We rent recording kits to robot-learning labs and colleges, and people keep asking for an arm they can lead by hand at their own bench. I want a six-axis desktop arm of metal with a pistol-type handle. One finger opens and closes a remote gripper, and the handle pushes back when those jaws hold something. The finger must never feel more than 70 N. The arm should also work as a normal powered arm: 3 kg held at the tool flange at full reach for as long as you like, at least 550 mm from the shoulder axis to the flange, 150°/s on every joint, and 300° or more at the base. Plan on 300 a year.

These units get knocked about by strangers. Somebody will cut the power with the arm in the air, and it mustn't damage itself coming down. It has to know its pose at switch-on, with no homing dance. Our counter staff have hex keys and no soldering iron: the handle should come off in five minutes, and any lead between joints must be replaceable. Keep it under 8 kg complete, so one person can carry it. What sits on the bench can't exceed 260 x 120 mm and gets held by two ordinary G-clamps. It's for dry indoor rooms. It must run from the 24 V, 15 A (360 W) supply we already stock, which has a power button in its lead and an XT30 (2+2) plug carrying power and CAN.

I'd like to build it for under €2,500, parts and labour. We have our own mills, lathes, sheet-metal and welding bays and an assembly room. Our regular suppliers do castings, mouldings, extrusions, printed parts, gears, springs, circuit boards and coatings, so pick what suits.

# The design

**What 3 kg at full reach asks**

I set the links at 282 mm from shoulder to elbow, 213.5 along and 64 across from elbow to wrist, then 76 and 41 to the flange. The cranked forearm spans √(213.5² + 64²) = 223 mm, so the greatest reach is 282 + 223 + 76 + 41 = 622 mm.

There the payload alone puts 3 × 9.81 × 0.622 = 18.3 N m on the shoulder. With the links and handle I estimate 33 N m at the shoulder (J2), 16 at the elbow (J3) and 4.9 at the wrist pitch (J4). The base (J1) carries no weight about its upright axis. It only accelerates about 2 kg m².

A counterweight would keep the arm up without power. At the brief's 550 mm the payload needs 16.2 N m of balance, which is 11 kg at 150 mm. That breaks the 8 kg limit by itself, so the motors carry the load.

**Joints that a hand can lead**

A worm gear would hold the arm with the power off, but a self-locking one can't be led by hand. I use planetary gears and flat outer-rotor motors. Each joint is a self-contained module that also serves as structure, with its drive board under the rear cover.

One motor size throughout would be cheapest. The 43 mm motor gives 0.32 N m. For about 29 N m at 550 mm reach it needs 29 / (0.32 × 0.72) = 126:1. At 150°/s that is 3,150 rpm, or 24 V at 130 rpm/V before any winding loss. So J2 alone gets a 56 mm motor and the other six modules share the small one.

| Joint | Ratio | Rated / peak, N m | Estimated need, N m |
|---|---|---|---|
| J1 | 40:1 | 9 / 27 | acceleration only |
| J2 | 64:1 | 37 / 60 | 33 |
| J3 | 80:1 | 18 / 27 | 16 |
| J4 | 40:1 | 9 / 27 | 4.9 |
| J5 | 10:1 | 3 / 7 | about 2 |
| J6 | 10:1 | 3 / 7 | small, load near its axis |

J2 at rated torque and 180°/s needs 1,920 / 100 + 8.5 A × 0.35 Ω = 22.2 V, which fits the supply.

An angle chip reads the rotor, which turns up to 80 times for one turn of the joint and so can't tell the pose alone. A second encoder, on the output, is absolute over one turn, so the pose is known at switch-on. Motors, reducers, bearings and encoders are bought. The housings are ours, which avoids buying seven complete actuators.

**Forks instead of one-sided arms**

A link hung on one side of J2 would put sideways pushes on a single ball bearing 7 mm wide. I give the upper arm two cheeks. The left one is driven, and the right one rides on a 17 x 26 x 5 bearing about 59 mm away. J1's peak of 27 N m, as a sideways moment, then becomes 27 / 0.059 = 460 N on each bearing. J3 and J4 are supported on both sides too.

J1 has no second side, so it gets a crossed-roller bearing, 30 x 55 x 10. I take it at 170 N m static against J2's peak of 60.

The crank lets the forearm lie above the folded upper arm. In one line, the two would want the same space. The ring that carries J4 is one piece with the forearm's left half, so no seam carries the wrist.

**Hollow links at 300 a year**

Die casting would need a tool for every link, which 300 sets can't pay back. A straight extrusion would need separate forks and more joints. I split both links lengthwise and mill each half hollow from 6061-T6, with pocket corners of 3.5 mm radius for a stout cutter. Dowels place the halves and screws close them.

The forearm beam is 32 x 30 with walls of 2 to 3 mm. Even J3's full 27 N m on a section modulus of about 2,000 mm³ gives only 14 MPa, so stiffness and milling set the walls.

Module housings are turned from bar. Handle shells, trigger, wrist cap and lead grips are PA12, sintered from powder, which also needs no moulds.

**When somebody cuts the power**

There are no holding brakes. They would add length, mass and cost at the loaded joints. The arm sinks. Each drive board except J7's, which would brake the finger, must therefore short its motor's windings whenever it has no power, in a way still to be worked out that keeps a stop from full speed within the joint's peak torque. Under 33 N m, J2 then sinks at 5.4 A × 0.35 Ω × 100 rpm/V × 6 / 64 = 18°/s, or faster if resistance is added to soften the stop. Holding a stop from 180°/s to 60 N m takes 19.2 V / 9.8 A = 2 Ω in all, with which J2 would sink at about 100°/s. Closing the windings fully at that speed would draw 10.7 V / 0.35 Ω = 31 A and put about 190 N m on J2's gears. The boards therefore have to begin with the resistance and lower it little by little as the arm slows, until the windings are fully closed, all without power. If it falls back, the upper arm lands on a polyurethane buffer on the shoulder bracket's tail. I estimate 2.7 J for the folded arm's fall from 50°, which squeezes the buffer 4 mm with 1.3 kN. Stretched out backward with 3 kg it brings up to 33 × sin 50° = 25 J, which the buffer can't take, so the windings must slow it. The tail, 39 x 9, sees 1,300 × 41 / 526 = 101 MPa.

Hardened pins limit the joints. J2's peak puts 60 / 0.0275 = 2.2 kN on its pin and about 300 MPa on the pin's seat. That is above the yield of 6061, so the bracket is 7075-T6.

A descending arm feeds power back, at an estimated 63 W. Two 3.6 Ω resistors in series take 26.5² / 7.2 = 98 W.

**Leads that strangers can't tear off**

The modules have no hollow shaft, so leads pass each joint in a loop. Every loop that flexes is gripped at both ends and doesn't pull on the arm's plugs, except J1's, whose lower end lies on the foot. J1's loop stands in front of the pedestal with slack to wrap it over ±165°.

J2's outgoing lead, 5 mm thick, hangs in a free loop of 147 mm. I estimate a least bend radius of 18 mm and specify a high-flex lead rated for 10 million cycles at that radius.

Power and CAN run from module to module through plugs at both ends. The leads before and after J4 share one plug and are changed together. For J1's lead, two screws free its slotted clamp block, and four free the pedestal from the plate, to reach the small plug by which the same lead feeds the resistors. Leads inside the links need the right halves taken off.

**Handle and finger**

The finger sits between two blades of one sliding fork. It pulls one to close the jaws and pushes the other to open them. A seventh module drives the fork through a pinion of 10 mm pitch radius and a rack. Its current limit of 0.2 N m gives 20 N, and the return spring adds up to 11 N.

Friction in the guide adds to a pull. The finger pulls up to 22 mm beside the guide rod and the trigger's lugs span 46 mm, so at a friction coefficient of 0.3 the rod takes 2 × 0.3 × 22 / 46 = 29% of the pull. The rack's side load adds an estimated 17% of the drive's force. A limit of 0.5 N m would bring the pull to (50 + 9 + 11) / 0.71 = 99 N. With 0.2 N m it is (20 + 3 + 11) / 0.71 = 48 N.

Should that limit fail, even the 7 N m that J5 and J6 are held to would put 700 N on the finger, and the motor can give more. J7's board therefore has a second limit in hardware: a comparator on the phase currents, with shunts to suit, switches the half bridges off at 0.34 A and keeps them off until the next switch-on. That is 0.25 N m, or a pull of (25 + 4 + 11) / 0.71 = 56 N.

The handle's adapter sits in a 46 mm socket in the tool flange, keyed by a dowel and held by four M3 from outside.

**Base and order of assembly**

The steel bench plate is 235 x 100 x 9. The 90 mm foot leaves 72 mm at each end for a clamp. Unclamped, the arm would tip, so a yellow label of 20 x 76 mm at each end, right beside the foot, says to tighten both clamps before the arm is moved or switched on. Outside the label, 49 mm stay free for the clamp.

Modules are built and addressed first. J1 goes into the pedestal from below, and the pedestal onto the plate. Then come the bracket, J2, the upper arm's left half with J3, its lead and its right half. The forearm follows in the same way, then J4, the wrist and the handle. Caps over the output screws are prised off for service.

**Check against the brief**

- 3 kg at full reach: torque met on estimated link masses, heat over hours to be tested; J2 has 37 N m for 33 and J3 18 for 16. Held further out, as in long jaws, 3 kg becomes a short-time load. If J2's 7.5² × 0.35 = 20 W of heat proves too much, its motor must grow.
- Led by hand: to be tested. Gears of up to 80:1 multiply the motors' drag, so the drives must help the hand, by a control yet to be written.
- Reach: met, 622 mm for 550.
- Speed: met, 180°/s at J1 to J3 and 220°/s beyond, for 150.
- Base turn: met, 330° for 300.
- Finger force: to be tested. With friction in the guide I estimate a pull of 48 N at J7's current limit and 56 N at the one in hardware. Losses in the gears, the motor's drag and the rotor's inertia, like 0.028 kg × (23 × 10 / 10)² = 15 kg at the trigger, come on top, so if the measured pull passes 70 N, even in a quick stroke, both limits or J7's ratio come down. Without power the trigger is heavy.
- Push-back from the jaws: not shown. J7 can give 20 N, but the buyer must say how the gripper reports its force.
- Mass: met. The specified mass is 6.52 kg. My sum of the links and the bench plate is 7.2 kg, 10% over that but under 8, so the specification must be corrected and the first arm weighed.
- Bench size and clamps: met, 235 x 100 mm for 260 x 120. J2's peak asks 60 / 0.05 / 2 = 600 N of each clamp, and G-clamps give several kN.
- Supply: met. J2 and J3 together take about 290 W at rated torque and full speed. All six would ask about 470 W, so the controller adds up each motion's power beforehand and slows all joints together to keep it to 340 W. With 3 kg at full reach, every joint at 150°/s, and J1 and J6 at rated torque, J1 to J6 take 49 + 140 + 71 + 23 + 13 + 25 = 321 W with cold windings. At 80 K more, their 78 W of loss grows by 31% and the total to 345 W, so J1 and J6 must then accelerate more gently to keep 150°/s.
- Pose at switch-on: met by the absolute encoder on each joint's output.
- Power cut: missed until the drive boards can short the windings without power and without overloading the gears, and then to be tested. The buffer guards only a folded arm's backward fall; an arm that sinks forward can strike the bench. At the fold, J3 ends metal on metal 4° beyond its travel, and so does J4 when turned up about 101°. These blows and those on the pins must be worked out at the slowed speed, and padded if need be.
- Knocks: not shown. A blow on the handle must be worked out for J5's and J6's bearings.
- Handle off in five minutes: to be tested; four screws, one plug and one small tie, which has to be cut and replaced.
- Leads without soldering: met, though the inner ones take longer. J2's loop still needs a flex test. Past about 45° of J5, the wrist's own bracket pushes the loop to J6 aside; if it chafes there, it needs a sleeve.
- Dry rooms: met. The crossed-roller bearings have no seals, though, and plugs, lamp windows and J2's two vents are open to dust.
- 300 a year: not shown. The processes need no moulds or dies, but the machine and assembly hours must be worked out.
- €2,500: not costed. Two motor sizes, our own housings, no holding brakes and no moulds serve it. Parts and labour must be priced before release.

The model that follows doesn't have the shorted windings yet. Their circuit must be worked out and be in it before we release it for building.

design.py (build123d, millimetres) builds the pieces and their assembly, and ends with product, the parts list, where each made piece names the folder of its shop programs. Its other words: bodies: what moves as one, the first standing still; joins: how the copies of a body hold; joints: a tree, each at 0 in the pose drawn; stops: copies that meet at the end of a range; couples: gears, screws, belts and cables; springs: their two ends; cables: drawn only; order: each copy with the way it comes from, and how far; show: about six seconds of the product at work; stands: false if it is held, hung or bolted down; mounted: what a wall, door or bench holds; yearly: how many are made in a year; spec: the ratings, loads, sizes and flows of such a product; drives: what moves each axis; tools: tool points with their payload; unit: two parts of one bought reducer or screw. Part 1 of 4:

FILE: design.py
"""Six-axis desktop arm of milled aluminium, with its leader handle, on a bench plate."""

import math
from collections import defaultdict, namedtuple
from dataclasses import dataclass, replace
from functools import cache

from build123d import *


# ---------------------------------------------------------------- axes
SHOULDER_HEIGHT = 130
UPPER_LENGTH = 282
FORE_LENGTH, FORE_CRANK = 213.5, 64
WRIST_LENGTH = 76
# J2 and J3 count from the folded pose, the others from the middle of their travel.
POSE = {"J1": 27.5, "J2": 49.5, "J3": 46, "J4": 50.5, "J5": 11, "J6": -13}
TRAVEL = {"J1": (-165, 165), "J2": (0, 195), "J3": (0, 175), "J4": (-90, 90), "J5": (-90, 90), "J6": (-150, 150)}
SPEED = {"J1": 180, "J2": 180, "J3": 180, "J4": 220, "J5": 220, "J6": 220, "J7": 220}

# ---------------------------------------------------------------- screws and fits
# Cap screws are of class 12.9, button and countersunk screws of 10.9; all go in with medium threadlocker.
# In aluminium they are tightened to 0.15 (M1.6), 0.35 (M2), 0.7 (M2.5), 1.3 (M3), 3 (M4) and 6 N m (M5); M3 in steel to 2.
# Those that clamp nylon get 0.04 (M2), 0.13 (M3) and 0.27 N m (M4); those on boards and brake resistors 0.6.
Thread = namedtuple("Thread", "pitch core clear bore head socket")  # ISO metric coarse, ISO 4762 heads
METRIC = {
    1.6: Thread(0.35, 1.25, 1.8, 3.4, 3, 1.5),
    2: Thread(0.4, 1.6, 2.4, 4.2, 3.8, 1.5),
    2.5: Thread(0.45, 2.05, 2.9, 5, 4.5, 2),
    3: Thread(0.5, 2.5, 3.4, 6, 5.5, 2.5),
    4: Thread(0.7, 3.3, 4.5, 8, 7, 3),
    5: Thread(0.8, 4.2, 5.5, 10, 8.5, 4),
    6: Thread(1, 5, 6.6, 11, 10, 5),
}
LEAD = 0.5  # lead-in on bores and spigots
PLAY, PRESS, BOND, SLIP = 0.04, 0.03, 0.06, 0.05  # on the diameter: pilots, press fits, bonded seats, a dowel's loose end
CORNER = 3.5  # inside corners of milled pockets
CLOCK_PIN, LINK_PIN, PIN_SEAT = 3, 4, 4  # ISO 2338 dowels, and how deep the short ones are pressed in
TIGHT = 0.02  # the seats of dowels and ball bearings, under their size


# ---------------------------------------------------------------- joint modules
@dataclass(frozen=True)
class Module:
    """A planetary joint module. Its mounting face is z = 0, and the output looks along +z."""

    size: str  # of its motor and plug plate
    front: str  # of its front ring, output flange, output bearing, lead guide and rear cover
    case: str
    stages: tuple  # ratio and face width of each, from the output
    peak: float  # N m at the output, held to this by the drive's current limit
    d: float
    ring: float  # length of the front ring
    notch: float  # depth of its screw notches
    spigot: float
    head: float  # of the output flange
    bearing: tuple  # at the output: bore, outside, width
    lip: float  # from the face to that bearing
    shoulder: float  # that its inner ring lies between
    z_scale: float  # the back of the output encoder's ring
    pin: float  # the carrier's six drive pins; they slip into the output flange, and are bonded there
    pin_pcd: float
    gear_d: float
    gear: float  # length of the reducer
    stator_d: float
    stator: float  # over the end turns
    teeth: int
    poles: int
    holes: int
    phase: float  # angle of the first mounting hole
    key: float  # angle of the keyway, which also takes the leads
    screw: float  # on the case and the output
    mount_pcd: float
    output_pcd: float
    grip: float  # of the output screws
    ring_screw: float
    ring_pcd: float
    edge: float  # chamfer round the face

    name = property(lambda m: f"{m.ratio}:1" + " base" * (m is BASE))
    ratio = property(lambda m: round(math.prod(ratio for ratio, _ in m.stages)))
    pitch_d = property(lambda m: m.gear_d - 5)  # of the ring gear
    stack = property(lambda m: m.stator - 2 * END_TURNS)
    motor = property(lambda m: AIR_GAP_SHEAR * math.pi / 2 * m.stator_d**2 * m.stack / 1000)  # N m, for any length of time
    rated = property(lambda m: math.floor(min(m.motor * m.ratio * EFFICIENCY[len(m.stages)], m.flanks)))
    lip_bore = property(lambda m: m.head + 3)
    scale = property(lambda m: "small" if m.head == WRIST.head else "large")  # its encoder ring
    rotor_d = property(lambda m: m.stator_d + 2 * (AIR_GAP + MAGNET_WALL + YOKE_WALL))
    motor_bore = property(lambda m: m.rotor_d + 1)
    cover_pcd = property(lambda m: (m.motor_bore + m.d) / 2)
    key_to = property(lambda m: m.d / 2 - 1.7)
    z_gear = property(lambda m: -m.lip - m.bearing[2])
    z_hub = property(lambda m: m.z_gear + (-SHIM if m is BASE else HUB_SHIM[2]))  # the output flange's back
    z_carrier = property(lambda m: min(m.z_hub, m.z_gear))
    z_screw = property(lambda m: m.z_gear + PIN_SEAT + CENTRE_GRIP)
    z_seat = property(lambda m: m.z_gear - m.gear - SEAT_DISC)
    z_rotor = property(lambda m: m.z_seat - SEAT_STEP - m.stator)
    z_seam = property(lambda m: m.z_rotor - 3.5)
    length = property(lambda m: COVER_LENGTH - m.z_seam)

    @property
    def flanks(self):
        """N m that the sun of the output stage endures, against three planets."""
        ratio, face = self.stages[0]
        sun = self.pitch_d / (ratio - 1)
        planet = (self.pitch_d - sun) / 2
        force = (FLANK_PRESSURE / ZONE_FACTOR) ** 2 * face * sun * planet / (planet + sun)
        return 3 * force * (sun + planet) / 1000


AIR_GAP_SHEAR, END_TURNS = 0.0138, 1.5  # N/mm2; the coils' height beyond the iron
EFFICIENCY = {1: 0.94, 2: 0.72}  # by the number of stages
FLANK_PRESSURE, ZONE_FACTOR = 1500, 474  # ISO 6336, case-hardened steel at 20 degrees
RELIEF = 0.3  # how far what must not bear on a ring stands off
SHIM = 0.2  # DIN 988, picked from 0.1 to 0.5 so that the ring gear backs the pressed output bearing
LEDGE = (1.5, 2)  # in the case, behind the stator seat: width and thickness
CENTRE_SCREW, CENTRE_GRIP, CENTRE_BORE = 5, 6.2, 9  # it draws the carrier solid against the hub shim and the flange
HUB_SHIM = (10, 16, 0.3)  # DIN 988, picked so that the carrier's rim nips the bearing's inner ring by 0.02
SPIGOT_LENGTH, OUTPUT_PROUD = 1.5, 2
PILOT_D, PILOT_LENGTH = 12, 2
CARRIER_BOSS, BOSS_POCKET, CARRIER_PLATE = 9.6, 10.2, 2
KEY_WIDTH, KEY_HEIGHT = 7, 2
CASE_THREADS = (7, 4)  # deep, for the front ring and the cover
SEAT_DISC, SEAT_STEP, SEAT_TUBE = 2, 1.5, 16
ROTOR_BEARING = (5, 11, 5)  # 685
ROTOR_SEAT, KNURL = 4.8, 4.95  # the rotor's bore; over the crests of the sun shaft's straight knurl, which pass through the bearings
AIR_GAP, MAGNET_WALL, YOKE_WALL = 0.3, 1.5, 1
MAGNET_SHARE, STATOR_SLOT = 0.7, (1, 10)  # of a pole's pitch; width and depth
ROTOR_WEB, ROTOR_HOLES, ROTOR_HOLE = 1.5, 6, 10
SENSE_MAGNET = (6, 2)  # magnetised across its diameter
SCALE_WIDTH = 3  # of the output encoder's ring
COVER_LENGTH, COVER_WALL, COVER_POST, COVER_NOTCH = 11, 2.5, 8, 2.2
REAR_PCD, REAR_PILOT, REAR_PILOT_DEPTH = 38, 28, 1.5
BOARD_D, BOARD_THICK, BOARD_HOLE = 47, 1, 3.2
BRIDGE_ROWS, BRIDGE_X, GAP_PAD = (5, 0, -5), -10.5, (11, 12, 0.5)  # the half bridges shed their heat through a pad into the cover
PAD_ROOM = 0.4  # the board squeezes the pad to this
MOTOR_PLUG_X, MOTOR_PLUG, MOTOR_PIN, MOTOR_SOCKET = -19.8, (3.6, 13.6, 1.8), 1.5, 4  # it mates through the board as the cover goes on
MOTOR_PEGS, MOTOR_PEG = [(MOTOR_PLUG_X, y) for y in (-5, 5)], (1.2, 0.6)  # they place the plug on its plate
PLUG_PLATE, PLATE_EDGE, PLATE_SPAN, PLATE_LAP, PLATE_PLAY = 0.8, -16.8, 37, 2.8, 0.1  # the steel plate behind that plug; degrees each way; on the case
PLATE_SCREW, PLATE_THREAD, PLATE_HEADS = 1.6, 4, 1.8  # its two screws, their threads, and the pockets for their heads in the cover
SMALL_CORNER = 1.6  # that a 3 mm cutter leaves
GUIDE_WALL = 0.8  # of the lead guide, between the leads and the rotor
BRAKE_D, BRAKE_EDGE, BRAKE_RESISTOR, RESISTOR_HOLE, RESISTOR_LEGS = 61, 1, (10.4, 16.2, 3.2), 3.7, (5.08, 6.4)  # the brake board and its chord; TO-220
BRAKE_SOCKET, BRAKE_SOCKET_AT, BRAKE_TONGUE, BRAKE_GRIP = (7.6, 7.9, 2), (-2, 24.4), (4.5, 5, 1.3), 2  # Pico-Lock 2.0; its mouth looks along +x
BRAKE_WAY = (8, 8.5, 37)  # the groove in the foot that the brake's plug goes down: width, x, reach
PLUG_WINDOW, LAMP_WINDOW, LAMP_AT = 15, 8, 20
LAMP_SLIT = (26, 0.6, 1.5)  # along a small cover's seam: degrees each way, depth and width
VENT_D, VENT_DEPTH, VENT_Z, VENT_ANGLES = 3, 2, 7, [way * angle for way in (1, -1) for angle in (28, 62, 118, 152)]
SOCKET_SIZE, SOCKET_AT = (13.6, 9, 5.2), 13.5  # XT30 (2+2)
POWER_PINS, POWER_PIN_HOLE, PIN_ROW = (-4.5, 0.5), 1.8, SOCKET_AT - 0.5
PLUG_REACH = {"Plug": 31, "Long plug": 36.5, "Angle plug": 34.5, "Long angle plug": 42.5}  # from the module's axis

WRIST = Module("small", "small", "short", stages=((10, 4),), peak=7, d=57, ring=7, notch=3, spigot=41, head=34, bearing=(30, 41, 5), lip=6, shoulder=32, z_scale=-4,
               pin=3, pin_pcd=20, gear_d=45, gear=7, stator_d=43, stator=11, teeth=24, poles=28, holes=6, phase=90, key=195, screw=3, mount_pcd=50, output_pcd=27, grip=7,
               ring_screw=2.5, ring_pcd=51, edge=0.3)
STRONG = replace(WRIST, case="long", stages=((5, 6.5), (8, 2)), peak=27, gear=14)
ELBOW = replace(STRONG, stages=((8, 6.5), (10, 2)))
# The base's bearing takes the whole arm's tipping moment: 170 N m static, against J2's peak of 60.
BASE = replace(STRONG, front="base", case="base", stages=((5, 5.5), (8, 2)), d=64, ring=18, notch=4, spigot=44, head=38, bearing=(30, 55, 10), shoulder=37,
               pin=5, pin_pcd=21, mount_pcd=51.5, output_pcd=32, ring_pcd=59.5)
# RB3010 has flat faces: what turns stays inside its 37 shoulder, and what stands outside its 47 shoulder, or clear of the faces.
HOUSING_SHOULDER, LIP_RELIEF, GEAR_RELIEF = 47, 0.5, 1
BASE_RING_SCREWS, DRAW_GAP = 8, 0.3  # front ring and case don't meet, so these screws clamp the split outer ring with 11 kN
# Six screws in the base carrier's hollow pins draw its thick plate solid against the hub; a picked shim passes the nip to the inner ring.
HUB_SCREW, BASE_CARRIER_PLATE, BASE_SHIM = 3, 3, (BASE.bearing[0], BASE.shoulder, SHIM)
LARGE = Module("large", "large", "large", stages=((6.4, 8), (10, 2.5)), peak=60, d=70, ring=19, notch=9, spigot=46, head=38, bearing=(35, 47, 7), lip=4, shoulder=37, z_scale=-3.2,
               pin=4, pin_pcd=24, gear_d=55, gear=16, stator_d=56, stator=15, teeth=36, poles=42, holes=7, phase=-9.9, key=183, screw=4, mount_pcd=56, output_pcd=28, grip=6,
               ring_screw=3, ring_pcd=62.5, edge=2)
MODULES = {"J1": BASE, "J2": LARGE, "J3": ELBOW, "J4": STRONG, "J5": WRIST, "J6": WRIST, "J7": WRIST}
TRIGGER_TORQUE = (0.2, 0.2)  # N m, rated and peak: J7's current limit keeps its push on the trigger to 20 N
LARGE_VENTS, LARGE_VENT_Z, LARGE_COVER_VENT = (151, 136), -36, 217
SEAM_SLOTS, SEAM_SLOT = ((166, 4, 1.5), (149, 11, 0.6), (114, 5, 1.5)), 2  # in the large cover: angle, length and depth; their width
CASE_GRIP, REAR_GRIP = 2.8, 3.5  # under the heads of the screws into a small module's face and back
BOSS_D, RIM_R = 36, 29  # what sits on a small module's output, and round its face

# ---------------------------------------------------------------- base
PLATE_SIZE, PLATE_CORNER = (235, 100, 9), 5
CLAMP_LABEL, CLAMP_LABEL_X = (20, 76, 0.2), 58  # one at each end of the plate, beside the foot
FOOT, FOOT_THICK, FOOT_CORNER, FOOT_PITCH, FOOT_SINK = 90, 9, 8, 74, 1.2
PEDESTAL_D, PEDESTAL_BORE, PEDESTAL_TOP, PEDESTAL_ROOF = 75, 65, 80, 5.5
WINDOW_WIDTH, WINDOW_FOOT, WINDOW_TOP, WINDOW_CORNER = (42, 38), (24, 31), 72, 6  # at the sides, at front and back
WINDOW_EDGE, LEAD_NOTCH = 1, 26
SUPPLY_NOTCH = 42  # room for two fingers on the supply's plug
STOP_R, STOP_ANGLE, STOP_DEPTH, STOP_SEAT = 33, 305, 3, 6.5  # J1's stop pin and its groove
STOP_PLAY, OVERRUN = 0.6, 1  # of a stop pin in its groove; degrees from the end of travel to its stop

# ---------------------------------------------------------------- shoulder, from the J2 axis
J2_FACE, J2_SPIN, UPRIGHT_THICK, UPRIGHT_R = 28, 215.6, 5, 33
BRACKET_X, BRACKET_Z, BRACKET_RIGHT = (-24, 27), (-49, -40), 24
LEG_FRONT, LEG_HEEL, CRADLE_Y = 19, 5, -19
PLUG_RELIEF = (7, 20)  # the base's right front corner is cut back to this x and y, for the lead of J2's plug as it is drawn
LUG_ANGLE, LUG_R, LUG_WIDTH = 77, 38.5, 6
REST_PIN, REST_R, REST_ANGLE, REST_DEPTH, REST_BOSS = (6, 12), 27.5, 283, 4.3, (11, 2.5)  # J2's stop pin, its groove and its boss
# The folded arm rests on a buffer on the bracket's tail. A fall from 50 degrees, 2.7 J, squeezes it by 4, with 1.3 kN; the pin meets only at 6.
BUFFER, BUFFER_STUD, BUFFER_X, BUFFER_GIVE = (20, 12), (6, 8), -65, 6  # the give in degrees of J2
TAIL_R, TAIL_LEFT = 11, -15
BUFFER_Y = BRACKET_RIGHT - TAIL_R  # the buffer stands to the right, and the loop of J2's outgoing lead passes in front of it
CLAMP_Z, CLAMP_ANGLE, CLAMP_GRIP, NIP = (3, 8.2, 11.5), 22, 3, 0.3  # the lead's clamp on J2: foot, plug's room and saddle's middle from the back; its screw
SADDLE_ANGLE, SADDLE_SLANT, SADDLE_ENDS, SADDLE_WALL = 5, 30, (-3.5, 3), 2.5  # degrees behind the plug, and from backward to the left
BLOCK_WIDTH, BLOCK_FRONT, BLOCK_Z, BLOCK_EAR = 50, 37, (-48, -31.5), 5
BLOCK_SCREWS = [(y, -44.5) for y in (-15.5, 15.5)]
BLOCK_HOLE, BLOCK_HOLE_Z, BLOCK_THREAD = 8.5, -38, 7.5
BLOCK_SLOT = 5  # under the hole: the block is pushed over the plugged lead

# ---------------------------------------------------------------- upper arm, along x from J2
CAP_D, CAP_THICK, CAP_GAP = 38, 1, 0.25
LOWER_CHEEK, LOWER_R = (36, 43), 32
UPPER_CHEEK, UPPER_R = (ELBOW.length / 2, 34.5), 29.5
WAIST, WAIST_X, WAIST_CHAMFER, RIM_CHAMFER = 21, (98, 185), 5.5, 1.2
FORK_ROOTS = (50, 241)
UPPER_HOLLOW = ((19, 14.5), (14.5, 19))  # half height and depth of the two steps
UPPER_FLARES = ((54, 71, 23, 25), (54, 63, 24, 29), (215, 237, 19, 25), (226, 237, 19, 28))  # deeper pockets: from, to, back, depth
UPPER_BOSS_Z = 10.5
UPPER_SCREWS = [(78, -UPPER_BOSS_Z), (120, UPPER_BOSS_Z), (163, -UPPER_BOSS_Z), (208, UPPER_BOSS_Z)]
UPPER_PINS = [(78, UPPER_BOSS_Z), (208, -UPPER_BOSS_Z)]
UPPER_GRIP, LEAD_SLOT, SLOT_DEPTH = 10, 9, 25
ROOT_WALL, BUSH_Y = 4, 21
BUSH_X = (FORK_ROOTS[0] + ROOT_WALL / 2, FORK_ROOTS[1] - ROOT_WALL / 2)  # in the left half and in the right
BUSH_BEND, BUSH_CREST = 20, (5.5, 0.8)  # the bush's hole is an arc: its radius, and where it would run along the arm
IDLER_BEARING = (17, 26, 5)  # 6803
IDLER_SEAT, IDLER_LIP = IDLER_BEARING[1] - TIGHT, IDLER_BEARING[1] - 3
JOURNAL = IDLER_BEARING[0] - 0.01  # g6: the inner ring floats on it, and takes up the tolerance on a fork's width
HUB_D, HUB_FLANGE, HUB_STEP, HUB_SHOULDER, HUB_SINK = 56, 3.5, 0.5, 19.5, 6.8

# ---------------------------------------------------------------- forearm, along x from J3
FORE_CHEEK, FORE_R = (35.5, 44.5), 30
# J3's stop pin, of J2's size, stands in the upper arm's left cheek, and runs in a groove of the forearm's. Past the fold the links meet first.
ELBOW_STOP_R, ELBOW_STOP_ANGLE, ELBOW_STOP_DEPTH, FOLD_GIVE = 25, 150, 4, 4  # the give in degrees of J3
BEAM_HALF, BEAM_Z, BEAM_CHAMFER, BEAM_END = 16, (FORE_CRANK - 15, FORE_CRANK + 15), 3.5, 183
FACET_Z, FACET_Y, FORE_BACK, CHEEK_HOLE = 55, 35, 21, (3, 47)
PAD_X, RIB_X, RIB_HEIGHT = 167.5, 122, 12
FORE_SCREWS = [(52, 56), (84, 72), (118, 56), (149, 72)]
FORE_PINS = [(52, 72), (149, 56)]
FORE_GRIP, FORE_WALL, FORE_HOLLOW, CRANK_HOLLOW = 8, 2, 13, 29.5
J4_FACE, RING_THICK = 26, 5.5  # the ring that carries J4 is one piece with the left half
# J4's stop pin stands in the ring, and runs into a notch of the left side plate. Turned up, the wrist carrier meets the forearm.
PITCH_PIN, PITCH_STOP_R, PITCH_STOP_ANGLE, PITCH_STOP_DEPTH = (5, 8), 24, 235, 2.5
TIP_SCREW, TIP_GRIP = (FORE_LENGTH - 36, FORE_CRANK), 10  # it closes the halves at the ring
LEAD_EXIT = (164, FORE_CRANK + 5, 16)  # the slot in the right half: its middle and its length
CLIP_REACH, CLIP_WIDTH, CLIP_WALL = 7, 6.5, 0.8  # P-clips: from the screw to the lead
FORE_CLIP = (FORE_LENGTH - 45, FORE_CRANK - 2.5)

# ---------------------------------------------------------------- wrist, from the J4 axis
SIDE_Y, SIDE_HUB_R = (32, 38), 18.5
CARRIER_X, CARRIER_Z, CARRIER_LIP, SHELF_THICK = (29.5, 36.5), (-4, 45), 24, 6
SIDE_HOLE, SIDE_CLIP_ANGLE = (20, -3), 37  # tapped in the right plate, for the lead's clip; the lead's slope there
EDGE_X, EDGE_SEAT = 32.7, 5
EDGE_SCREWS = [(EDGE_X, z) for z in (1, 21, 41)]
EDGE_PINS = [(EDGE_X, z) for z in (11, 31)]
GUSSET_REACH, GUSSET_THICK = 43.5, 4  # as far as the wrist angle's sweep leaves room
# The right side has no gusset: at the end of J5's travel the tool's lead lies there, in a gap of 10.5
YAW_STOP = (-26.7, 0)  # from the J5 axis: the wrist angle's flanks meet this pin at 95 degrees
ROLL_STOP_R, ROLL_STOP_X, ROLL_STOP = 17.8, 29.7, 155  # the flange's lug meets this pin so many degrees either way
WRIST_CAP_THICK, WRIST_CAP_HOLE, WRIST_CAP_SLOT = 4.5, 26, (21, 9, 26)  # slot: radius, width, degrees
GUARD_WIDTH, GUARD_OUT, GUARD_LENGTH, GUARD_WALL = 20, 37, 35, 1.5
ANGLE_X, ANGLE_Z, ANGLE_TAIL_R, ANGLE_EDGE = (26, 32), (31, 38.5), 22, 2.5

# ---------------------------------------------------------------- tool, along x from the J5 axis
FLANGE_D, FLANGE_X, FLANGE_GROOVES, GROOVE_SIZE = 55, (32.5, 41), 8, (6.5, 2)
ADAPTER_D, ADAPTER_BORES, ADAPTER_THICK, ADAPTER_WEB = 46, (33, 27), 6, 2.7  # the wider bore clears J6's screws
FLANGE_BOSS, FLANGE_LUG, TOOL_KEY = 16.5, 20.1, (19.5, 22.5)  # radii; radius and angle of the tool's dowel
J7_FACE = FLANGE_X[1] + WRIST.length
SHELL_WALL = 2.5
DRUM_R, DRUM_X = 31, (55, 77, 92)  # the sleeve's back, its seam with the shells, the drum's end
HEAD_HALF, HEAD_X, HEAD_Z = 16.5, (57, 104.5), (34, 81)
HEAD_CHIN = (18, 8, 10, 14)  # the head's front runs out into the grip: its foot, how far back and how high, and its radius
GRIP_ROWS = [  # x, half width, back, front, corner radius
    (89, 22, -29, 29, 14), (96, 17, -27, 35, 12), (103, 15.3, -17, 32, 10), (110, 15, -14, 24, 10),
    (117, 15, -16, 19, 10), (124, 15, -19.5, 15, 10), (131, 15, -23.5, 12, 10), (138, 15, -28, 8.5, 10),
    (145, 15, -31.5, 5.5, 10), (152, 15, -35, 2, 10), (159, 15, -38, -1, 10), (166, 15, -40.5, -4.5, 10),
    (173, 15, -42.5, -7.5, 10), (180, 15, -44.5, -10, 10), (187, 15.5, -46, -10.5, 9), (194, 16, -47, -10.5, 8), (201, 16, -48, -10.5, 8),
]
HEEL, HEEL_ANGLE = (193, -14), 21
LEDGE_X, LEDGE_Z = (128, 131), 17.5
SHELL_SCREWS = [(67.5, 73.5), (91, 71), (184.5, -16)]
TAB_SCREW, TAB_HALF = (68, 41), 4
LIMITER, LIMITER_FLANGE = (3.2, 5, 2), (7, 0.5)  # under the two screws that hold the shells on J7
BLADE_HALF, SLIDER_HALF, TRIGGER_TRAVEL = 7, 6.8, 6  # the short blade ends flush with the grip
ROD_D, ROD_TOP, ROD_SEAT, RODS = 3, 67, 4, ((82, 30), (98, 60))  # guide rods: x and length
SLIDER_Z = (ROD_TOP - RODS[0][1] + ROD_SEAT + TRIGGER_TRAVEL, ROD_TOP - ROD_SEAT)
# The trigger runs on the long rod by a lug at each end; the short rod only keeps it from turning.
GUIDE_Z, GUIDE_HOLE = (ROD_TOP - RODS[1][1] + ROD_SEAT + TRIGGER_TRAVEL, SLIDER_Z[1]), 3.1
GUIDE_LUGS, SPRING_SEAT = (6, 10), 3
GEAR_MODULE, PINION_TEETH, GEAR_WIDTH, BACKLASH, STUB, STUB_STEP = 0.8, 25, 4, 0.08, 8, 1
STUB_PLAY = 0.1  # across the square's flats; the trigger's spring keeps them loaded one way
PITCH_R = GEAR_MODULE * PINION_TEETH / 2
GEAR_X = J7_FACE + OUTPUT_PROUD + STUB_STEP  # the step keeps rack and rib off the turning flange
RACK_Z, RACK_BACK, RACK_TEETH, RACK_SCREWS = (-4, 60), 13.5, 6, (50, 57)
# The spring gives 6 to 11 N. Under power J7 cancels its own drag and inertia, and drives the trigger back with the remote jaws.
SPRING = {"wire": 0.6, "outer": 5, "active_coils": 16, "free_length": 34}
SPRING_Z = (GUIDE_Z[0] + GUIDE_LUGS[0] + 0.5 + SPRING_SEAT, GUIDE_Z[1] - GUIDE_LUGS[1])
TIE_WIDTH, TIE_THICK, TIE_HEAD = 4, 1.2, (3, 5)
ELBOW_TIES, ELBOW_TIE_HEAD, WRIST_TIE = (-21, -37.5), 293, -29  # along the modules from their faces; the heads' angle
TONGUE_X, TONGUE_END, TONGUE_HALF, TONGUE_TIE = (49, 53), 41, 3.5, (36.5, 2.5)  # on the sleeve, beside J7's plug; its tie's place and width
LEAD_D, WRIST_LEAD_D, LINK_LEAD_D, WIRE_D = 7, 6.5, 5, 1

# ---------------------------------------------------------------- where the links stand
SHOULDER = Pos(0, 0, SHOULDER_HEIGHT) * Rot(0, 0, POSE["J1"] - 90)
UPPER = SHOULDER * Rot(0, POSE["J2"] - 180, 0)
FORE = UPPER * Pos(UPPER_LENGTH, 0, 0) * Rot(0, 180 - POSE["J3"], 0)
TIP = FORE * Pos(FORE_LENGTH, 0, FORE_CRANK)
PITCH = TIP * Rot(0, POSE["J4"], 0)
YAW = PITCH * Pos(WRIST_LENGTH, 0, 0) * Rot(0, 0, POSE["J5"])
TOOL = YAW * Rot(POSE["J6"], 0, 0)


def left(y):
    """The plane y to the left of the middle, looking left; it is drawn in x and z."""
    return Plane.XZ.offset(y)


def right(y):
    """The plane y to the right of the middle, looking right; it is drawn in x and -z."""
    return Plane((0, y, 0), x_dir=(1, 0, 0), z_dir=(0, 1, 0))


def over(plane):
    """The same plane, looking the other way."""
    return Plane(plane.origin, x_dir=plane.x_dir, z_dir=-plane.z_dir)


def spun(plane, angle, x=0):
    """The plane moved along its x and turned about its normal."""
    return Plane(plane.location * Pos(x, 0, 0) * Rot(0, 0, angle))


# Each module's face in the link that carries it, and in the link that it drives.
MOUNT = {
    "J1": Plane.XY.offset(PEDESTAL_TOP - PEDESTAL_ROOF),
    "J2": spun(left(J2_FACE), J2_SPIN),
    "J3": spun(left(UPPER_CHEEK[0]), -90, UPPER_LENGTH),
    "J4": spun(left(J4_FACE), -80),
    "J5": spun(over(Plane.XY.offset(CARRIER_Z[1])), 0, WRIST_LENGTH),
    "J6": spun(Plane.YZ.offset(ANGLE_X[0]), -45),
    "J7": spun(Plane.YZ.offset(J7_FACE), -90),
}
DRIVEN = {
    "J1": MOUNT["J1"].offset(-SHOULDER_HEIGHT),
    "J2": left(J2_FACE),
    "J3": left(UPPER_CHEEK[0]),
    "J4": left(J4_FACE),
    "J5": over(Plane.XY.offset(CARRIER_Z[1])),
    "J6": Plane.YZ.offset(ANGLE_X[0]),
    "J7": Plane.YZ.offset(J7_FACE),
}

# ---------------------------------------------------------------- features
Round = namedtuple("Round", "x y r")
UP, DOWN = (Align.CENTER, Align.CENTER, Align.MIN), (Align.CENTER, Align.CENTER, Align.MAX)
CENTRE = [(0, 0)]


def polar(r, angle):
    return r * math.cos(math.radians(angle)), r * math.sin(math.radians(angle))


def circle_of(d, count, first=0):
    return [polar(d / 2, first + k * 360 / count) for k in range(count)]


def flipped(points):
    """Points in x and z, for a plane that looks right."""
    return [(x, -z) for x, z in points]


def mount_holes(m):
    return circle_of(m.mount_pcd, m.holes, m.phase)


def ring_holes(m):
    count, between = (BASE_RING_SCREWS, m.key) if m is BASE else (m.holes, m.phase)
    return circle_of(m.ring_pcd, count, between + 180 / count)


def output_holes(m):
    return circle_of(m.output_pcd, 6)


def clock_holes(m):
    return circle_of(m.output_pcd, 3, 30)


def case_pin(m):
    return [polar(m.mount_pcd / 2, m.phase + 90 / m.holes)]


def drive_pins(m):
    return circle_of(m.pin_pcd, 6, 15 if m is BASE else 30)


def cover_holes(m):
    return circle_of(m.cover_pcd, 4, 45)


def cover_vents(m):
    return [LARGE_COVER_VENT] if m is LARGE else VENT_ANGLES


def plate_holes(m):
    return [polar((m.motor_bore + PLATE_LAP) / 2, 180 + way * (20 if m is LARGE else 30)) for way in (1, -1)]


REAR_HOLES = circle_of(REAR_PCD, 4, 45)
MOTOR_PINS = [(MOTOR_PLUG_X, y) for y in BRIDGE_ROWS]
FOOT_HOLES = [(x * FOOT_PITCH / 2, y * FOOT_PITCH / 2) for x in (-1, 1) for y in (-1, 1)]


def outline(*nodes):
    """A face through corners (x, y) or (x, y, radius), drawn anticlockwise round any Round among them."""
    radii = [n.r if isinstance(n, Round) else 0 for n in nodes]
    centres = [Vector(n[0], n[1]) for n in nodes]
    lines = []
    for k, (a, ra) in enumerate(zip(centres, radii)):
        b, rb = centres[(k + 1) % len(nodes)], radii[(k + 1) % len(nodes)]
        out = (b - a).normalized().rotate(Axis.Z, -math.degrees(math.acos((ra - rb) / (b - a).length)))
        lines.append(Edge.make_line(a + out * ra, b + out * rb))
    arcs = [Edge.make_tangent_arc(lines[k - 1] @ 1, lines[k - 1] % 1, lines[k] @ 0) for k, r in enumerate(radii) if r]
    face = Face(Wire(lines + arcs))
    for node, centre, r in zip(nodes, centres, radii):
        if len(node) == 3 and not r:
            face = face.fillet_2d(node[2], [face.vertices().sort_by_distance(centre)[0]])
    return face


def strip(x0, x1, half):
    return outline((x0, -half), (x1, -half), (x1, half), (x0, half))


def prism(plane, face, depth, mode=Mode.ADD):
    """Extrudes a face that is drawn on the plane, along the plane's normal."""
    return extrude(plane * face, amount=abs(depth), dir=plane.z_dir * math.copysign(1, depth), mode=mode)


def turned(section):
    """Revolves a half section of (radius, z) about Z."""
    revolve(Plane.XZ * outline(*section), axis=Axis.Z)


def boss(plane, points, d, height):
    with Locations(plane), Locations(*points):
        Cylinder(d / 2, height, align=UP)


def drill(plane, points, d, depth):
    with Locations(plane), Locations(*points):
        Cylinder(d / 2, depth, align=DOWN, mode=Mode.SUBTRACT)


def countersink(plane, points, d, depth):
    with Locations(plane), Locations(*points):
        Cone(d / 2 - depth, d / 2, depth, align=DOWN, mode=Mode.SUBTRACT)


def bore(plane, d, depth):
    """A seat with its lead-in."""
    drill(plane, CENTRE, d, depth)
    countersink(plane, CENTRE, d + 2 * LEAD, LEAD)


def tap(plane, points, d, depth):
    """A blind tapped hole, drilled two pitches deeper than its thread."""
    drill(plane, points, d, depth)
    drill(plane, points, METRIC[d].core, depth + 2 * METRIC[d].pitch)


def pin_hole(plane, points, d, depth):
    """A blind reamed hole, drilled a millimetre deeper."""
    drill(plane, points, d, depth)
    drill(plane, points, round(d) - 0.2, depth + 1)


def counterbore(seat, points, d, grip, above):
    """Holes for screws whose heads bear on the plane seat."""
    drill(seat, points, METRIC[d].clear, grip)
    drill(seat.offset(above), points, METRIC[d].bore, above)


def notches(plane, points, width, depth):
    """Slots that run outward from the points through the rim."""
    for x, y in points:
        slot = outline(Round(0, 0, width / 2), (12, -width / 2), (12, width / 2))
        prism(plane, Pos(x, y) * Rot(0, 0, math.degrees(math.atan2(y, x))) * slot, -depth, Mode.SUBTRACT)


def case_seat(face, m, thick):
    """In a wall that a module is screwed to: the bore for its spigot, six sunk screws and a dowel."""
    bore(over(face), m.spigot, thick)
    drill(face.offset(thick), case_pin(m), CLOCK_PIN + SLIP, thick)
    counterbore(face.offset(CASE_GRIP), mount_holes(m), m.screw, CASE_GRIP, thick)


def output_seat(face, m, thick):
    """In a boss on a module's output: the bore for the pilot, six sunk screws and three dowels."""
    on = face.offset(OUTPUT_PROUD)
    bore(over(on), PILOT_D, thick)
    counterbore(on.offset(m.grip), output_holes(m), m.screw, m.grip, thick - m.grip)
    drill(on.offset(thick), clock_holes(m), CLOCK_PIN + SLIP, thick)


def stop_groove(plane, r, middle, sweep, pin, depth):
    """The arc that a stop pin runs in."""
    with BuildSketch(plane) as groove:
        with BuildLine(mode=Mode.PRIVATE) as path:
            CenterArc((0, 0), r, middle - sweep / 2 - OVERRUN, sweep + 2 * OVERRUN)
        SlotArc(path.line.edge(), pin + STOP_PLAY)
    extrude(groove.sketch, amount=-depth, mode=Mode.SUBTRACT)


def hollow(x0, x1, middle, half, bosses=(), boss_d=0):
    """A pocket along a link, with bosses standing in from its walls."""
    with BuildSketch() as pocket:
        with Locations(((x0 + x1) / 2, middle)):
            Rectangle(x1 - x0, 2 * half)
        for x, z in bosses:
            with Locations((x, z + math.copysign(5, z - middle))):
                SlotCenterToCenter(10, boss_d, rotation=90, mode=Mode.SUBTRACT)
        fillet([v for v in pocket.vertices() if abs(abs(v.Y - middle) - half) < 0.01], CORNER)
    return pocket.face()


def facet(way, stations):
    """Cuts a wide chamfer along a left half's upper (way = 1) or lower edge, through stations (x, y, z, size)."""
    sections = []
    for x, y, z, size in stations:
        corners = [(y + size + 8, z + 8 * way), (y - 8, z - (size + 8) * way), (y - 8, z + 8 * way)]
        sections.append(Plane.YZ.offset(x) * outline(*corners))
    loft(sections, ruled=True, mode=Mode.SUBTRACT)


# ---------------------------------------------------------------- module pieces
def ring_section(m):
    r, seat, end, rim = m.d / 2, (m.bearing[1] - TIGHT / 2) / 2, m.z_gear + RELIEF, DRAW_GAP * (m is BASE) - m.ring
    pilot, lip, gear = (m.spigot - PLAY) / 2, m.lip_bore / 2, m.gear_d / 2
    front = [(lip, SPIGOT_LENGTH), (pilot - LEAD, SPIGOT_LENGTH), (pilot, SPIGOT_LENGTH - LEAD), (pilot, 0), (r - m.edge, 0), (r, -m.edge), (r, rim + 0.3), (r - 0.3, rim)]
    land = [(lip, -m.lip)]
    if m is BASE:  # the bearing's seat runs through, and takes the case's spigot; the lip bears on the outer ring only
        back, end, land = [], rim, [(HOUSING_SHOULDER / 2, -m.lip), (HOUSING_SHOULDER / 2, LIP_RELIEF - m.lip), (lip, LIP_RELIEF - m.lip)]
    elif m.ring < -m.z_gear:  # its spigot enters the case
        back = [(gear - PLAY / 2, rim), (gear - PLAY / 2, end + LEAD), (gear - PLAY / 2 - LEAD, end)]
    else:  # it reaches over the ring gear
        back = [(gear + PLAY + LEAD, rim), (gear + PLAY, rim + LEAD), (gear + PLAY, end)]
    return front + back + [(seat + 0.3, end), (seat, end + 0.3), (seat, -m.lip)] + land


@cache
def make_front_ring(m):
    with BuildPart() as ring:
        turned(ring_section(m))
        if m is LARGE:
            tap(Plane.XY, mount_holes(m), m.screw, 2 * m.screw + 0.5)
        else:
            drill(Plane.XY, mount_holes(m), m.screw, m.ring)
        pin_hole(Plane.XY, case_pin(m), CLOCK_PIN - TIGHT, PIN_SEAT)
        drill(Plane.XY, ring_holes(m), METRIC[m.ring_screw].clear, m.ring)
        notches(Plane.XY, ring_holes(m), METRIC[m.ring_screw].bore + (m is LARGE), m.notch)
        reader = Rot(0, 0, m.key) * outline((m.head / 2, -2), Round(m.key_to - 2, 0, 2), (m.head / 2, 2))
        prism(Plane.XY.offset(m.z_scale), reader, SPIGOT_LENGTH - m.z_scale, Mode.SUBTRACT)
        drill(Plane.XY, [polar(m.key_to - 1.2, m.key)], 2, m.ring)
    return ring.part

def case_section(m):
    r, gear, motor = m.d / 2, m.gear_d / 2, m.motor_bore / 2
    ledge, under, top = gear - LEDGE[0], m.z_seat - LEDGE[1], m.z_gear if m is BASE else -m.ring
    outside = [(r - 0.2, -m.ring), (r, -m.ring - 0.2), (r, m.z_seam + 0.2), (r - 0.2, m.z_seam)]
    mouth = HOUSING_SHOULDER / 2 - gear if m is BASE else 0.3
    inside = [(motor + 0.3, m.z_seam), (motor, m.z_seam + 0.3), (motor, under), (ledge, under), (ledge, m.z_seat), (gear, m.z_seat), (gear, top - mouth), (gear + mouth, top)]
    presser = m.bearing[1] / 2 - PLAY  # the base's spigot presses on its bearing's split outer ring
    return outside + inside + [(presser - 0.3, top), (presser, top - 0.3), (presser, -m.ring)] * (m is BASE)


def plate_sector(m, play=0):
    """What the plug plate takes of a module's seam."""
    apex = Vector(play / math.sin(math.radians(PLATE_SPAN)), 0)
    with BuildSketch() as sector:
        Circle(m.motor_bore / 2 + PLATE_LAP + play)
        Polygon(apex, *[apex + Vector(polar(m.d, 180 + way * PLATE_SPAN)) for way in (-1, 1)], align=None, mode=Mode.INTERSECT)
        fillet([v for v in sector.vertices() if v.X < 0], SMALL_CORNER)
    return sector.face()


@cache
def make_case(m):
    seam = Plane.XY.offset(m.z_seam)
    with BuildPart() as case:
        turned(case_section(m))
        tap(Plane.XY.offset(-m.ring), ring_holes(m), m.ring_screw, CASE_THREADS[0])
        tap(over(seam), cover_holes(m), 2, CASE_THREADS[1])
        with Locations(Rot(0, 0, m.key)):
            Box(m.key_to, KEY_WIDTH, m.length, align=(Align.MIN, Align.CENTER, Align.MAX), mode=Mode.SUBTRACT)
        prism(seam, plate_sector(m, PLATE_PLAY), PLUG_PLATE, Mode.SUBTRACT)
        tap(over(seam.offset(PLUG_PLATE)), plate_holes(m), PLATE_SCREW, PLATE_THREAD)
        if m is LARGE:
            for angle in LARGE_VENTS:
                drill(radial(m.d / 2, angle, LARGE_VENT_Z), CENTRE, VENT_D, 5)
    return case.part


def radial(r, angle, z):
    """The plane that touches a drum of radius r, looking outward."""
    return Plane((*polar(r, angle), z), x_dir=(0, 0, 1), z_dir=(*polar(1, angle), 0))


def output_section(m, stub=False):
    head, hub, end = m.head / 2, m.bearing[0] / 2, m.z_hub
    pilot, top = (PILOT_D - PLAY) / 2, OUTPUT_PROUD + (STUB_STEP + GEAR_WIDTH if stub else PILOT_LENGTH)
    nose = [(0, top), (pilot - LEAD, top), (pilot, top - LEAD), (pilot, OUTPUT_PROUD), (head - 0.3, OUTPUT_PROUD), (head, OUTPUT_PROUD - 0.3)]
    return nose + [(head, RELIEF - m.lip), (m.shoulder / 2, RELIEF - m.lip), (m.shoulder / 2, -m.lip), (hub, -m.lip), (hub, end + LEAD), (hub - LEAD, end), (0, end)]


@cache
def make_output(m, stub=False):
    """The output flange; with stub, the one that carries the trigger's pinion on a square."""
    face, back = Plane.XY.offset(OUTPUT_PROUD), over(Plane.XY.offset(m.z_hub))
    with BuildPart() as flange:
        turned(output_section(m, stub))
        pin_hole(back, flipped(drive_pins(m)), m.pin + SLIP, PIN_SEAT + RELIEF * (m is BASE))
        if m is BASE:
            counterbore(Plane.XY.offset(m.z_screw), drive_pins(m), HUB_SCREW, m.length, OUTPUT_PROUD - m.z_screw)
        else:
            drill(back, CENTRE, BOSS_POCKET, PIN_SEAT)
            drill(back, CENTRE, METRIC[CENTRE_SCREW].clear, m.length)
        if stub:
            with BuildSketch(face.offset(STUB_STEP)):
                Circle(PILOT_D)
                RectangleRounded(STUB - STUB_PLAY, STUB - STUB_PLAY, 1, mode=Mode.SUBTRACT)
            extrude(amount=GEAR_WIDTH, mode=Mode.SUBTRACT)
        else:
            if m is not BASE:
                drill(face.offset(PILOT_LENGTH), CENTRE, CENTRE_BORE, OUTPUT_PROUD + PILOT_LENGTH - m.z_screw)
            tap(face, output_holes(m), m.screw, 1.5 * m.screw + 1.3)
            pin_hole(face, clock_holes(m), CLOCK_PIN - TIGHT, PIN_SEAT)
    return flange.part


def seat_section(m):
    disc, tube, seat = (m.gear_d - PLAY / 2) / 2, (SEAT_TUBE - BOND) / 2, (ROTOR_BEARING[1] - TIGHT / 2) / 2
    top, end = SEAT_DISC - SHIM, -2 * ROTOR_BEARING[2]
    outside = [(disc - 0.2, top), (disc, top - 0.2), (disc, 0.2), (disc - 0.2, 0), (tube + 1.5, 0), (tube + 1.5, -SEAT_STEP), (tube, -SEAT_STEP), (tube, end + LEAD), (tube - LEAD, end)]
    return outside + [(seat + 0.3, end), (seat, end + 0.3), (seat, 0), (seat - 0.75, 0), (seat - 0.75, top)]


@cache
def make_stator_seat(m):
    with BuildPart() as seat:
        turned(seat_section(m))
    return seat.part


def rotor_section(m):
    """From z = 0 at the stator's end: a hub on the sun shaft, a web, and a rim that takes the yoke."""
    shaft, magnet = ROTOR_SEAT / 2, (SENSE_MAGNET[0] + BOND) / 2
    nose, rim, back = SEAT_STEP + m.stator - 2 * ROTOR_BEARING[2], m.rotor_d / 2, -0.5 - ROTOR_WEB
    spigot = rim - YOKE_WALL - BOND / 2
    front = [(shaft, nose), (3.4, nose), (3.4, nose - 0.5), (5, nose - 0.5), (5, -0.5), (spigot, -0.5), (spigot, back + 0.7), (rim, back + 0.7)]
    return front + [(rim, back), (5, back), (5, -3), (magnet, -3), (magnet, -1.5), (shaft, -1.5)]


def rotor_holes(m):
    return circle_of(m.stator_d * 2 / 3, ROTOR_HOLES)


@cache
def make_rotor_disc(m):
    with BuildPart() as disc:
        turned(rotor_section(m))
        drill(Plane.XY, rotor_holes(m), ROTOR_HOLE, 3)
    return disc.part


def cover_section(m):
    """From z = 0 at the module's back."""
    r, pilot, inside = m.d / 2, (m.motor_bore - PLAY) / 2, m.motor_bore / 2 - 1
    recess = [(0, REAR_PILOT_DEPTH), (REAR_PILOT / 2, REAR_PILOT_DEPTH), (REAR_PILOT / 2, 0.3), (REAR_PILOT / 2 + 0.3, 0)]
    outside = [(r - LEAD, 0), (r, LEAD), (r, COVER_LENGTH - 0.2), (r - 0.2, COVER_LENGTH), (pilot, COVER_LENGTH)]
    return ([(0, 0)] if m is BASE else recess) + outside + [(pilot, COVER_LENGTH + 0.7), (pilot - 0.3, COVER_LENGTH + 1), (inside, COVER_LENGTH + 1), (inside, COVER_POST), (0, COVER_POST)]


@cache
def make_cover(m):
    inside = m.motor_bore / 2 - 1.2
    with BuildPart() as cover:
        turned(cover_section(m))
        with BuildSketch(Plane.XY.offset(COVER_WALL)) as room:
            Circle(inside)
            with PolarLocations(REAR_PCD / 2 + 10, 4, 45):
                SlotCenterToCenter(20, 7.5, mode=Mode.SUBTRACT)
            fillet([v for v in room.vertices() if abs(math.hypot(v.X, v.Y) - inside) < 0.01 and abs(v.Y) > 1], 2.5)
        extrude(amount=COVER_LENGTH, mode=Mode.SUBTRACT)
        with Locations((0, 0, COVER_WALL)):
            Box(PLUG_WINDOW, m.d + 2, COVER_LENGTH, align=UP, mode=Mode.SUBTRACT)
        with Locations((0, 0, COVER_LENGTH / 2)):
            Box(m.d, LAMP_WINDOW, COVER_LENGTH, align=(Align.MIN, Align.CENTER, Align.MIN), mode=Mode.SUBTRACT)
        with BuildSketch(Plane.XY.offset(COVER_WALL)), Locations((BRIDGE_X, 0)):
            RectangleRounded(*GAP_PAD[:2], 2)
        extrude(amount=COVER_POST - PAD_ROOM - COVER_WALL)
        with BuildSketch(Plane.XY.offset(COVER_POST)), PolarLocations(m.key_to - 5, 1, m.key):
            RectangleRounded(10, KEY_WIDTH, SMALL_CORNER)
        extrude(amount=COVER_LENGTH, mode=Mode.SUBTRACT)
        prism(Plane.XY.offset(COVER_LENGTH), plate_sector(m, LEAD), COVER_LENGTH, Mode.SUBTRACT)
        drill(Plane.XY.offset(COVER_LENGTH), plate_holes(m), METRIC[PLATE_SCREW].bore, PLATE_HEADS)
        drill(Plane.XY.offset(COVER_POST), REAR_HOLES, 3, COVER_POST)
        drill(Plane.XY.offset(COVER_LENGTH), cover_holes(m), METRIC[2].clear, COVER_LENGTH)
        notches(over(Plane.XY), cover_holes(m), METRIC[2].bore, COVER_NOTCH)
        if m is LARGE:
            with BuildSketch(Plane.XY.offset(COVER_LENGTH)):
                for angle, length, depth in SEAM_SLOTS:
                    with PolarLocations(m.d / 2 - depth + 3, 1, angle):
                        RectangleRounded(6, length, SMALL_CORNER)
            extrude(amount=-SEAM_SLOT, mode=Mode.SUBTRACT)
            drill(CLAMP_SEAT.offset(-CLAMP_GRIP), CENTRE, 3, m.d / 2 - inside + 0.5)
        for angle in cover_vents(m):
            drill(radial(m.d / 2, angle, VENT_Z), CENTRE, VENT_D, VENT_DEPTH)
            with Locations(radial(m.d / 2 - VENT_DEPTH, angle, VENT_Z)):  # the drill's point
                Cone(0, VENT_D / 2, 0.3 * VENT_D, align=DOWN, mode=Mode.SUBTRACT)
        if m is WRIST:
            span, depth, width = LAMP_SLIT
            with BuildSketch(Plane.XY.offset(COVER_LENGTH)) as slit:
                with BuildLine(mode=Mode.PRIVATE) as path:
                    CenterArc((0, 0), m.d / 2 - depth + SMALL_CORNER, -span, 2 * span)
                SlotArc(path.line.edge(), 2 * SMALL_CORNER)
            extrude(slit.sketch, amount=-width, mode=Mode.SUBTRACT)
    return cover.part


CLAMP_SEAT = radial(LARGE.d / 2 + CLAMP_GRIP, 270 + CLAMP_ANGLE, VENT_Z)
SADDLE_R = (LARGE.d + LINK_LEAD_D) / 2 - NIP
SADDLE = Plane(Rot(0, 0, 270 + SADDLE_ANGLE) * Pos(SADDLE_R, 0, CLAMP_Z[2]) * Rot(SADDLE_SLANT - 90, 0, 0))  # it looks along the lead, with x outward


@cache
def make_lead_clamp():
    """From z = 0 at J2's back: a saddle that nips the outgoing lead on the case, right beside its plug, and aims it into its loop."""
    (foot, room, top), (start, mouth), r, lead = CLAMP_Z, SADDLE_ENDS, LARGE.d / 2, LINK_LEAD_D / 2
    outer = lead + SADDLE_WALL
    with BuildPart() as clamp:
        prism(SADDLE.offset(start), outline((-outer, outer), (-outer, -outer), Round(0, 0, outer)), mouth - start)
        prism(Plane.XY.offset(foot), outline(Round(*polar(r + 1, 270 + CLAMP_ANGLE + 4), 3), *[polar(far, 270 + SADDLE_ANGLE) for far in (r - 5, SADDLE_R + outer - 0.5)]), top - foot)
        drill(Plane.XY.offset(2 * top), CENTRE, LARGE.d, 2 * top)
        prism(SADDLE.offset(-top), outline((-outer, lead), (-outer, -lead), Round(0, 0, lead)), 2 * top, Mode.SUBTRACT)
        countersink(SADDLE.offset(mouth), CENTRE, LINK_LEAD_D + 2 * LEAD, LEAD)
        drill(SADDLE.offset(top), CENTRE, LINK_LEAD_D + 2 * LEAD, top - mouth)
        Box(PLUG_WINDOW, 3 * r, room, align=UP, mode=Mode.SUBTRACT)
        counterbore(CLAMP_SEAT, CENTRE, 3, 2 * CLAMP_GRIP, CLAMP_GRIP)
    return clamp.part


@cache
def make_lead_guide(m):
    """From z = 0 at the module's back: a channel in the keyway, which keeps the leads off the rotor."""
    bore_r, half, top = m.motor_bore / 2, KEY_WIDTH / 2 - 0.2, m.length + m.z_seat - LEDGE[1]
    keyway = spun(Plane.XY.offset(COVER_LENGTH), m.key)
    with BuildPart() as guide:
        prism(keyway, strip(bore_r, m.key_to, half), top - COVER_LENGTH)
        prism(keyway, strip(bore_r + GUIDE_WALL, m.key_to + 1, half - GUIDE_WALL), top, Mode.SUBTRACT)
    return guide.part


@cache
def make_plug_plate(m):
    """It lies in the case's back, behind the rotor, and carries the motor's plug: 15 N on the plug bend it by less than 0.1."""
    top = Plane.XY.offset(PLUG_PLATE)
    with BuildPart() as plate:
        prism(Plane.XY, plate_sector(m), PLUG_PLATE)
        split(bisect_by=Plane.YZ.offset(PLATE_EDGE), keep=Keep.BOTTOM)
        prism(spun(Plane.XY, m.key), strip(m.motor_bore / 2 - PLATE_PLAY, m.d, KEY_WIDTH / 2), PLUG_PLATE, Mode.SUBTRACT)
        notches(top, plate_holes(m), METRIC[PLATE_SCREW].clear, PLUG_PLATE)
        drill(top, MOTOR_PEGS, MOTOR_PEG[0] + PLATE_PLAY, PLUG_PLATE)
    return plate.part


@cache
def make_brake_board():
    with BuildPart() as board:
        Cylinder(BRAKE_D / 2, BOARD_THICK, align=UP)
        split(bisect_by=right(BRAKE_EDGE))
        drill(Plane.XY.offset(BOARD_THICK), REAR_HOLES[:2], BOARD_HOLE, BOARD_THICK)
    return board.part


@cache
def make_drive_board():
    with BuildPart() as board:
        Cylinder(BOARD_D / 2, BOARD_THICK, align=UP)
        drill(Plane.XY.offset(BOARD_THICK), REAR_HOLES, BOARD_HOLE, BOARD_THICK)
        drill(Plane.XY.offset(BOARD_THICK), [(s * x, s * PIN_ROW) for s in (1, -1) for x in POWER_PINS] + MOTOR_PINS, POWER_PIN_HOLE, BOARD_THICK)
    return board.part


@cache
def make_idler_hub():
    with BuildPart() as hub:
        turned(HUB_SECTION)
        drill(Plane.XY.offset(HUB_FLANGE), REAR_HOLES, METRIC[3].clear, HUB_FLANGE)
        countersink(Plane.XY.offset(HUB_FLANGE), REAR_HOLES, HUB_SINK, (HUB_SINK - METRIC[3].clear) / 2)
    return hub.part


HUB_END = HUB_FLANGE + HUB_STEP + IDLER_BEARING[2] - 0.3
HUB_PILOT, HUB_BACK = (REAR_PILOT - TIGHT) / 2, 0.2 - REAR_PILOT_DEPTH  # turned with the journal's centre, it seats in the rear cover
HUB_SECTION = [
    (5, HUB_BACK), (HUB_PILOT - 0.3, HUB_BACK), (HUB_PILOT, HUB_BACK + 0.3), (HUB_PILOT, 0),
    (HUB_D / 2 - 0.3, 0), (HUB_D / 2, 0.3), (HUB_D / 2, HUB_FLANGE - 0.3), (HUB_D / 2 - 0.3, HUB_FLANGE), (HUB_SHOULDER / 2, HUB_FLANGE),
    (HUB_SHOULDER / 2, HUB_FLANGE + HUB_STEP - RELIEF), (JOURNAL / 2, HUB_FLANGE + HUB_STEP - RELIEF), (JOURNAL / 2, HUB_END - LEAD), (JOURNAL / 2 - LEAD, HUB_END), (5, HUB_END),
]


# ---------------------------------------------------------------- base and shoulder
@cache
def make_bench_plate():
    with BuildPart() as plate:
        with BuildSketch():
            RectangleRounded(*PLATE_SIZE[:2], PLATE_CORNER)
        extrude(amount=PLATE_SIZE[2])
        drill(Plane.XY.offset(PLATE_SIZE[2]), FOOT_HOLES, 5, PLATE_SIZE[2])
    return plate.part


@cache
def make_pedestal():
    under, foot_top = Plane.XY.offset(PLATE_SIZE[2]), Plane.XY.offset(PLATE_SIZE[2] + FOOT_THICK)
    wide, middle, reach = BRAKE_WAY
    with BuildPart() as pedestal:
        with BuildSketch(under):
            RectangleRounded(FOOT, FOOT, FOOT_CORNER)
        extrude(amount=FOOT_THICK)
        boss(under, CENTRE, PEDESTAL_D, PEDESTAL_TOP - PLATE_SIZE[2])
        bore(over(under), PEDESTAL_BORE, PEDESTAL_TOP - PEDESTAL_ROOF - PLATE_SIZE[2])
        for plane, width, low in zip((Plane.YZ, Plane.XZ), WINDOW_WIDTH, WINDOW_FOOT):
            with BuildSketch(plane), Locations((0, (low + WINDOW_TOP) / 2)):
                RectangleRounded(width, WINDOW_TOP - low, WINDOW_CORNER)
            extrude(amount=FOOT, both=True, mode=Mode.SUBTRACT)
        tube = pedestal.faces().filter_by(GeomType.CYLINDER).filter_by(lambda f: f.radius == PEDESTAL_D / 2)
        chamfer([e for e in tube.edges() if WINDOW_FOOT[0] - 1 < e.center().Z < WINDOW_TOP + 1], WINDOW_EDGE)
        for width, towards in ((LEAD_NOTCH, FOOT), (SUPPLY_NOTCH, -FOOT)):
            with BuildSketch(Plane.XZ), Locations((0, foot_top.origin.Z + 10)):
                RectangleRounded(width, 20, CORNER)
            extrude(amount=towards, mode=Mode.SUBTRACT)
        with BuildSketch(under), Locations((middle, 5 - reach)):
            SlotOverall(10, wide, rotation=90)
        extrude(amount=FOOT_THICK + CORNER, mode=Mode.SUBTRACT)
        stop_groove(Plane.XY.offset(PEDESTAL_TOP), STOP_R, STOP_ANGLE - 90, 2 * TRAVEL["J1"][1], LINK_PIN, STOP_DEPTH)
        case_seat(MOUNT["J1"], BASE, PEDESTAL_ROOF)
        counterbore(foot_top.offset(-FOOT_SINK), FOOT_HOLES, 5, FOOT_THICK, FOOT_SINK)
    return pedestal.part
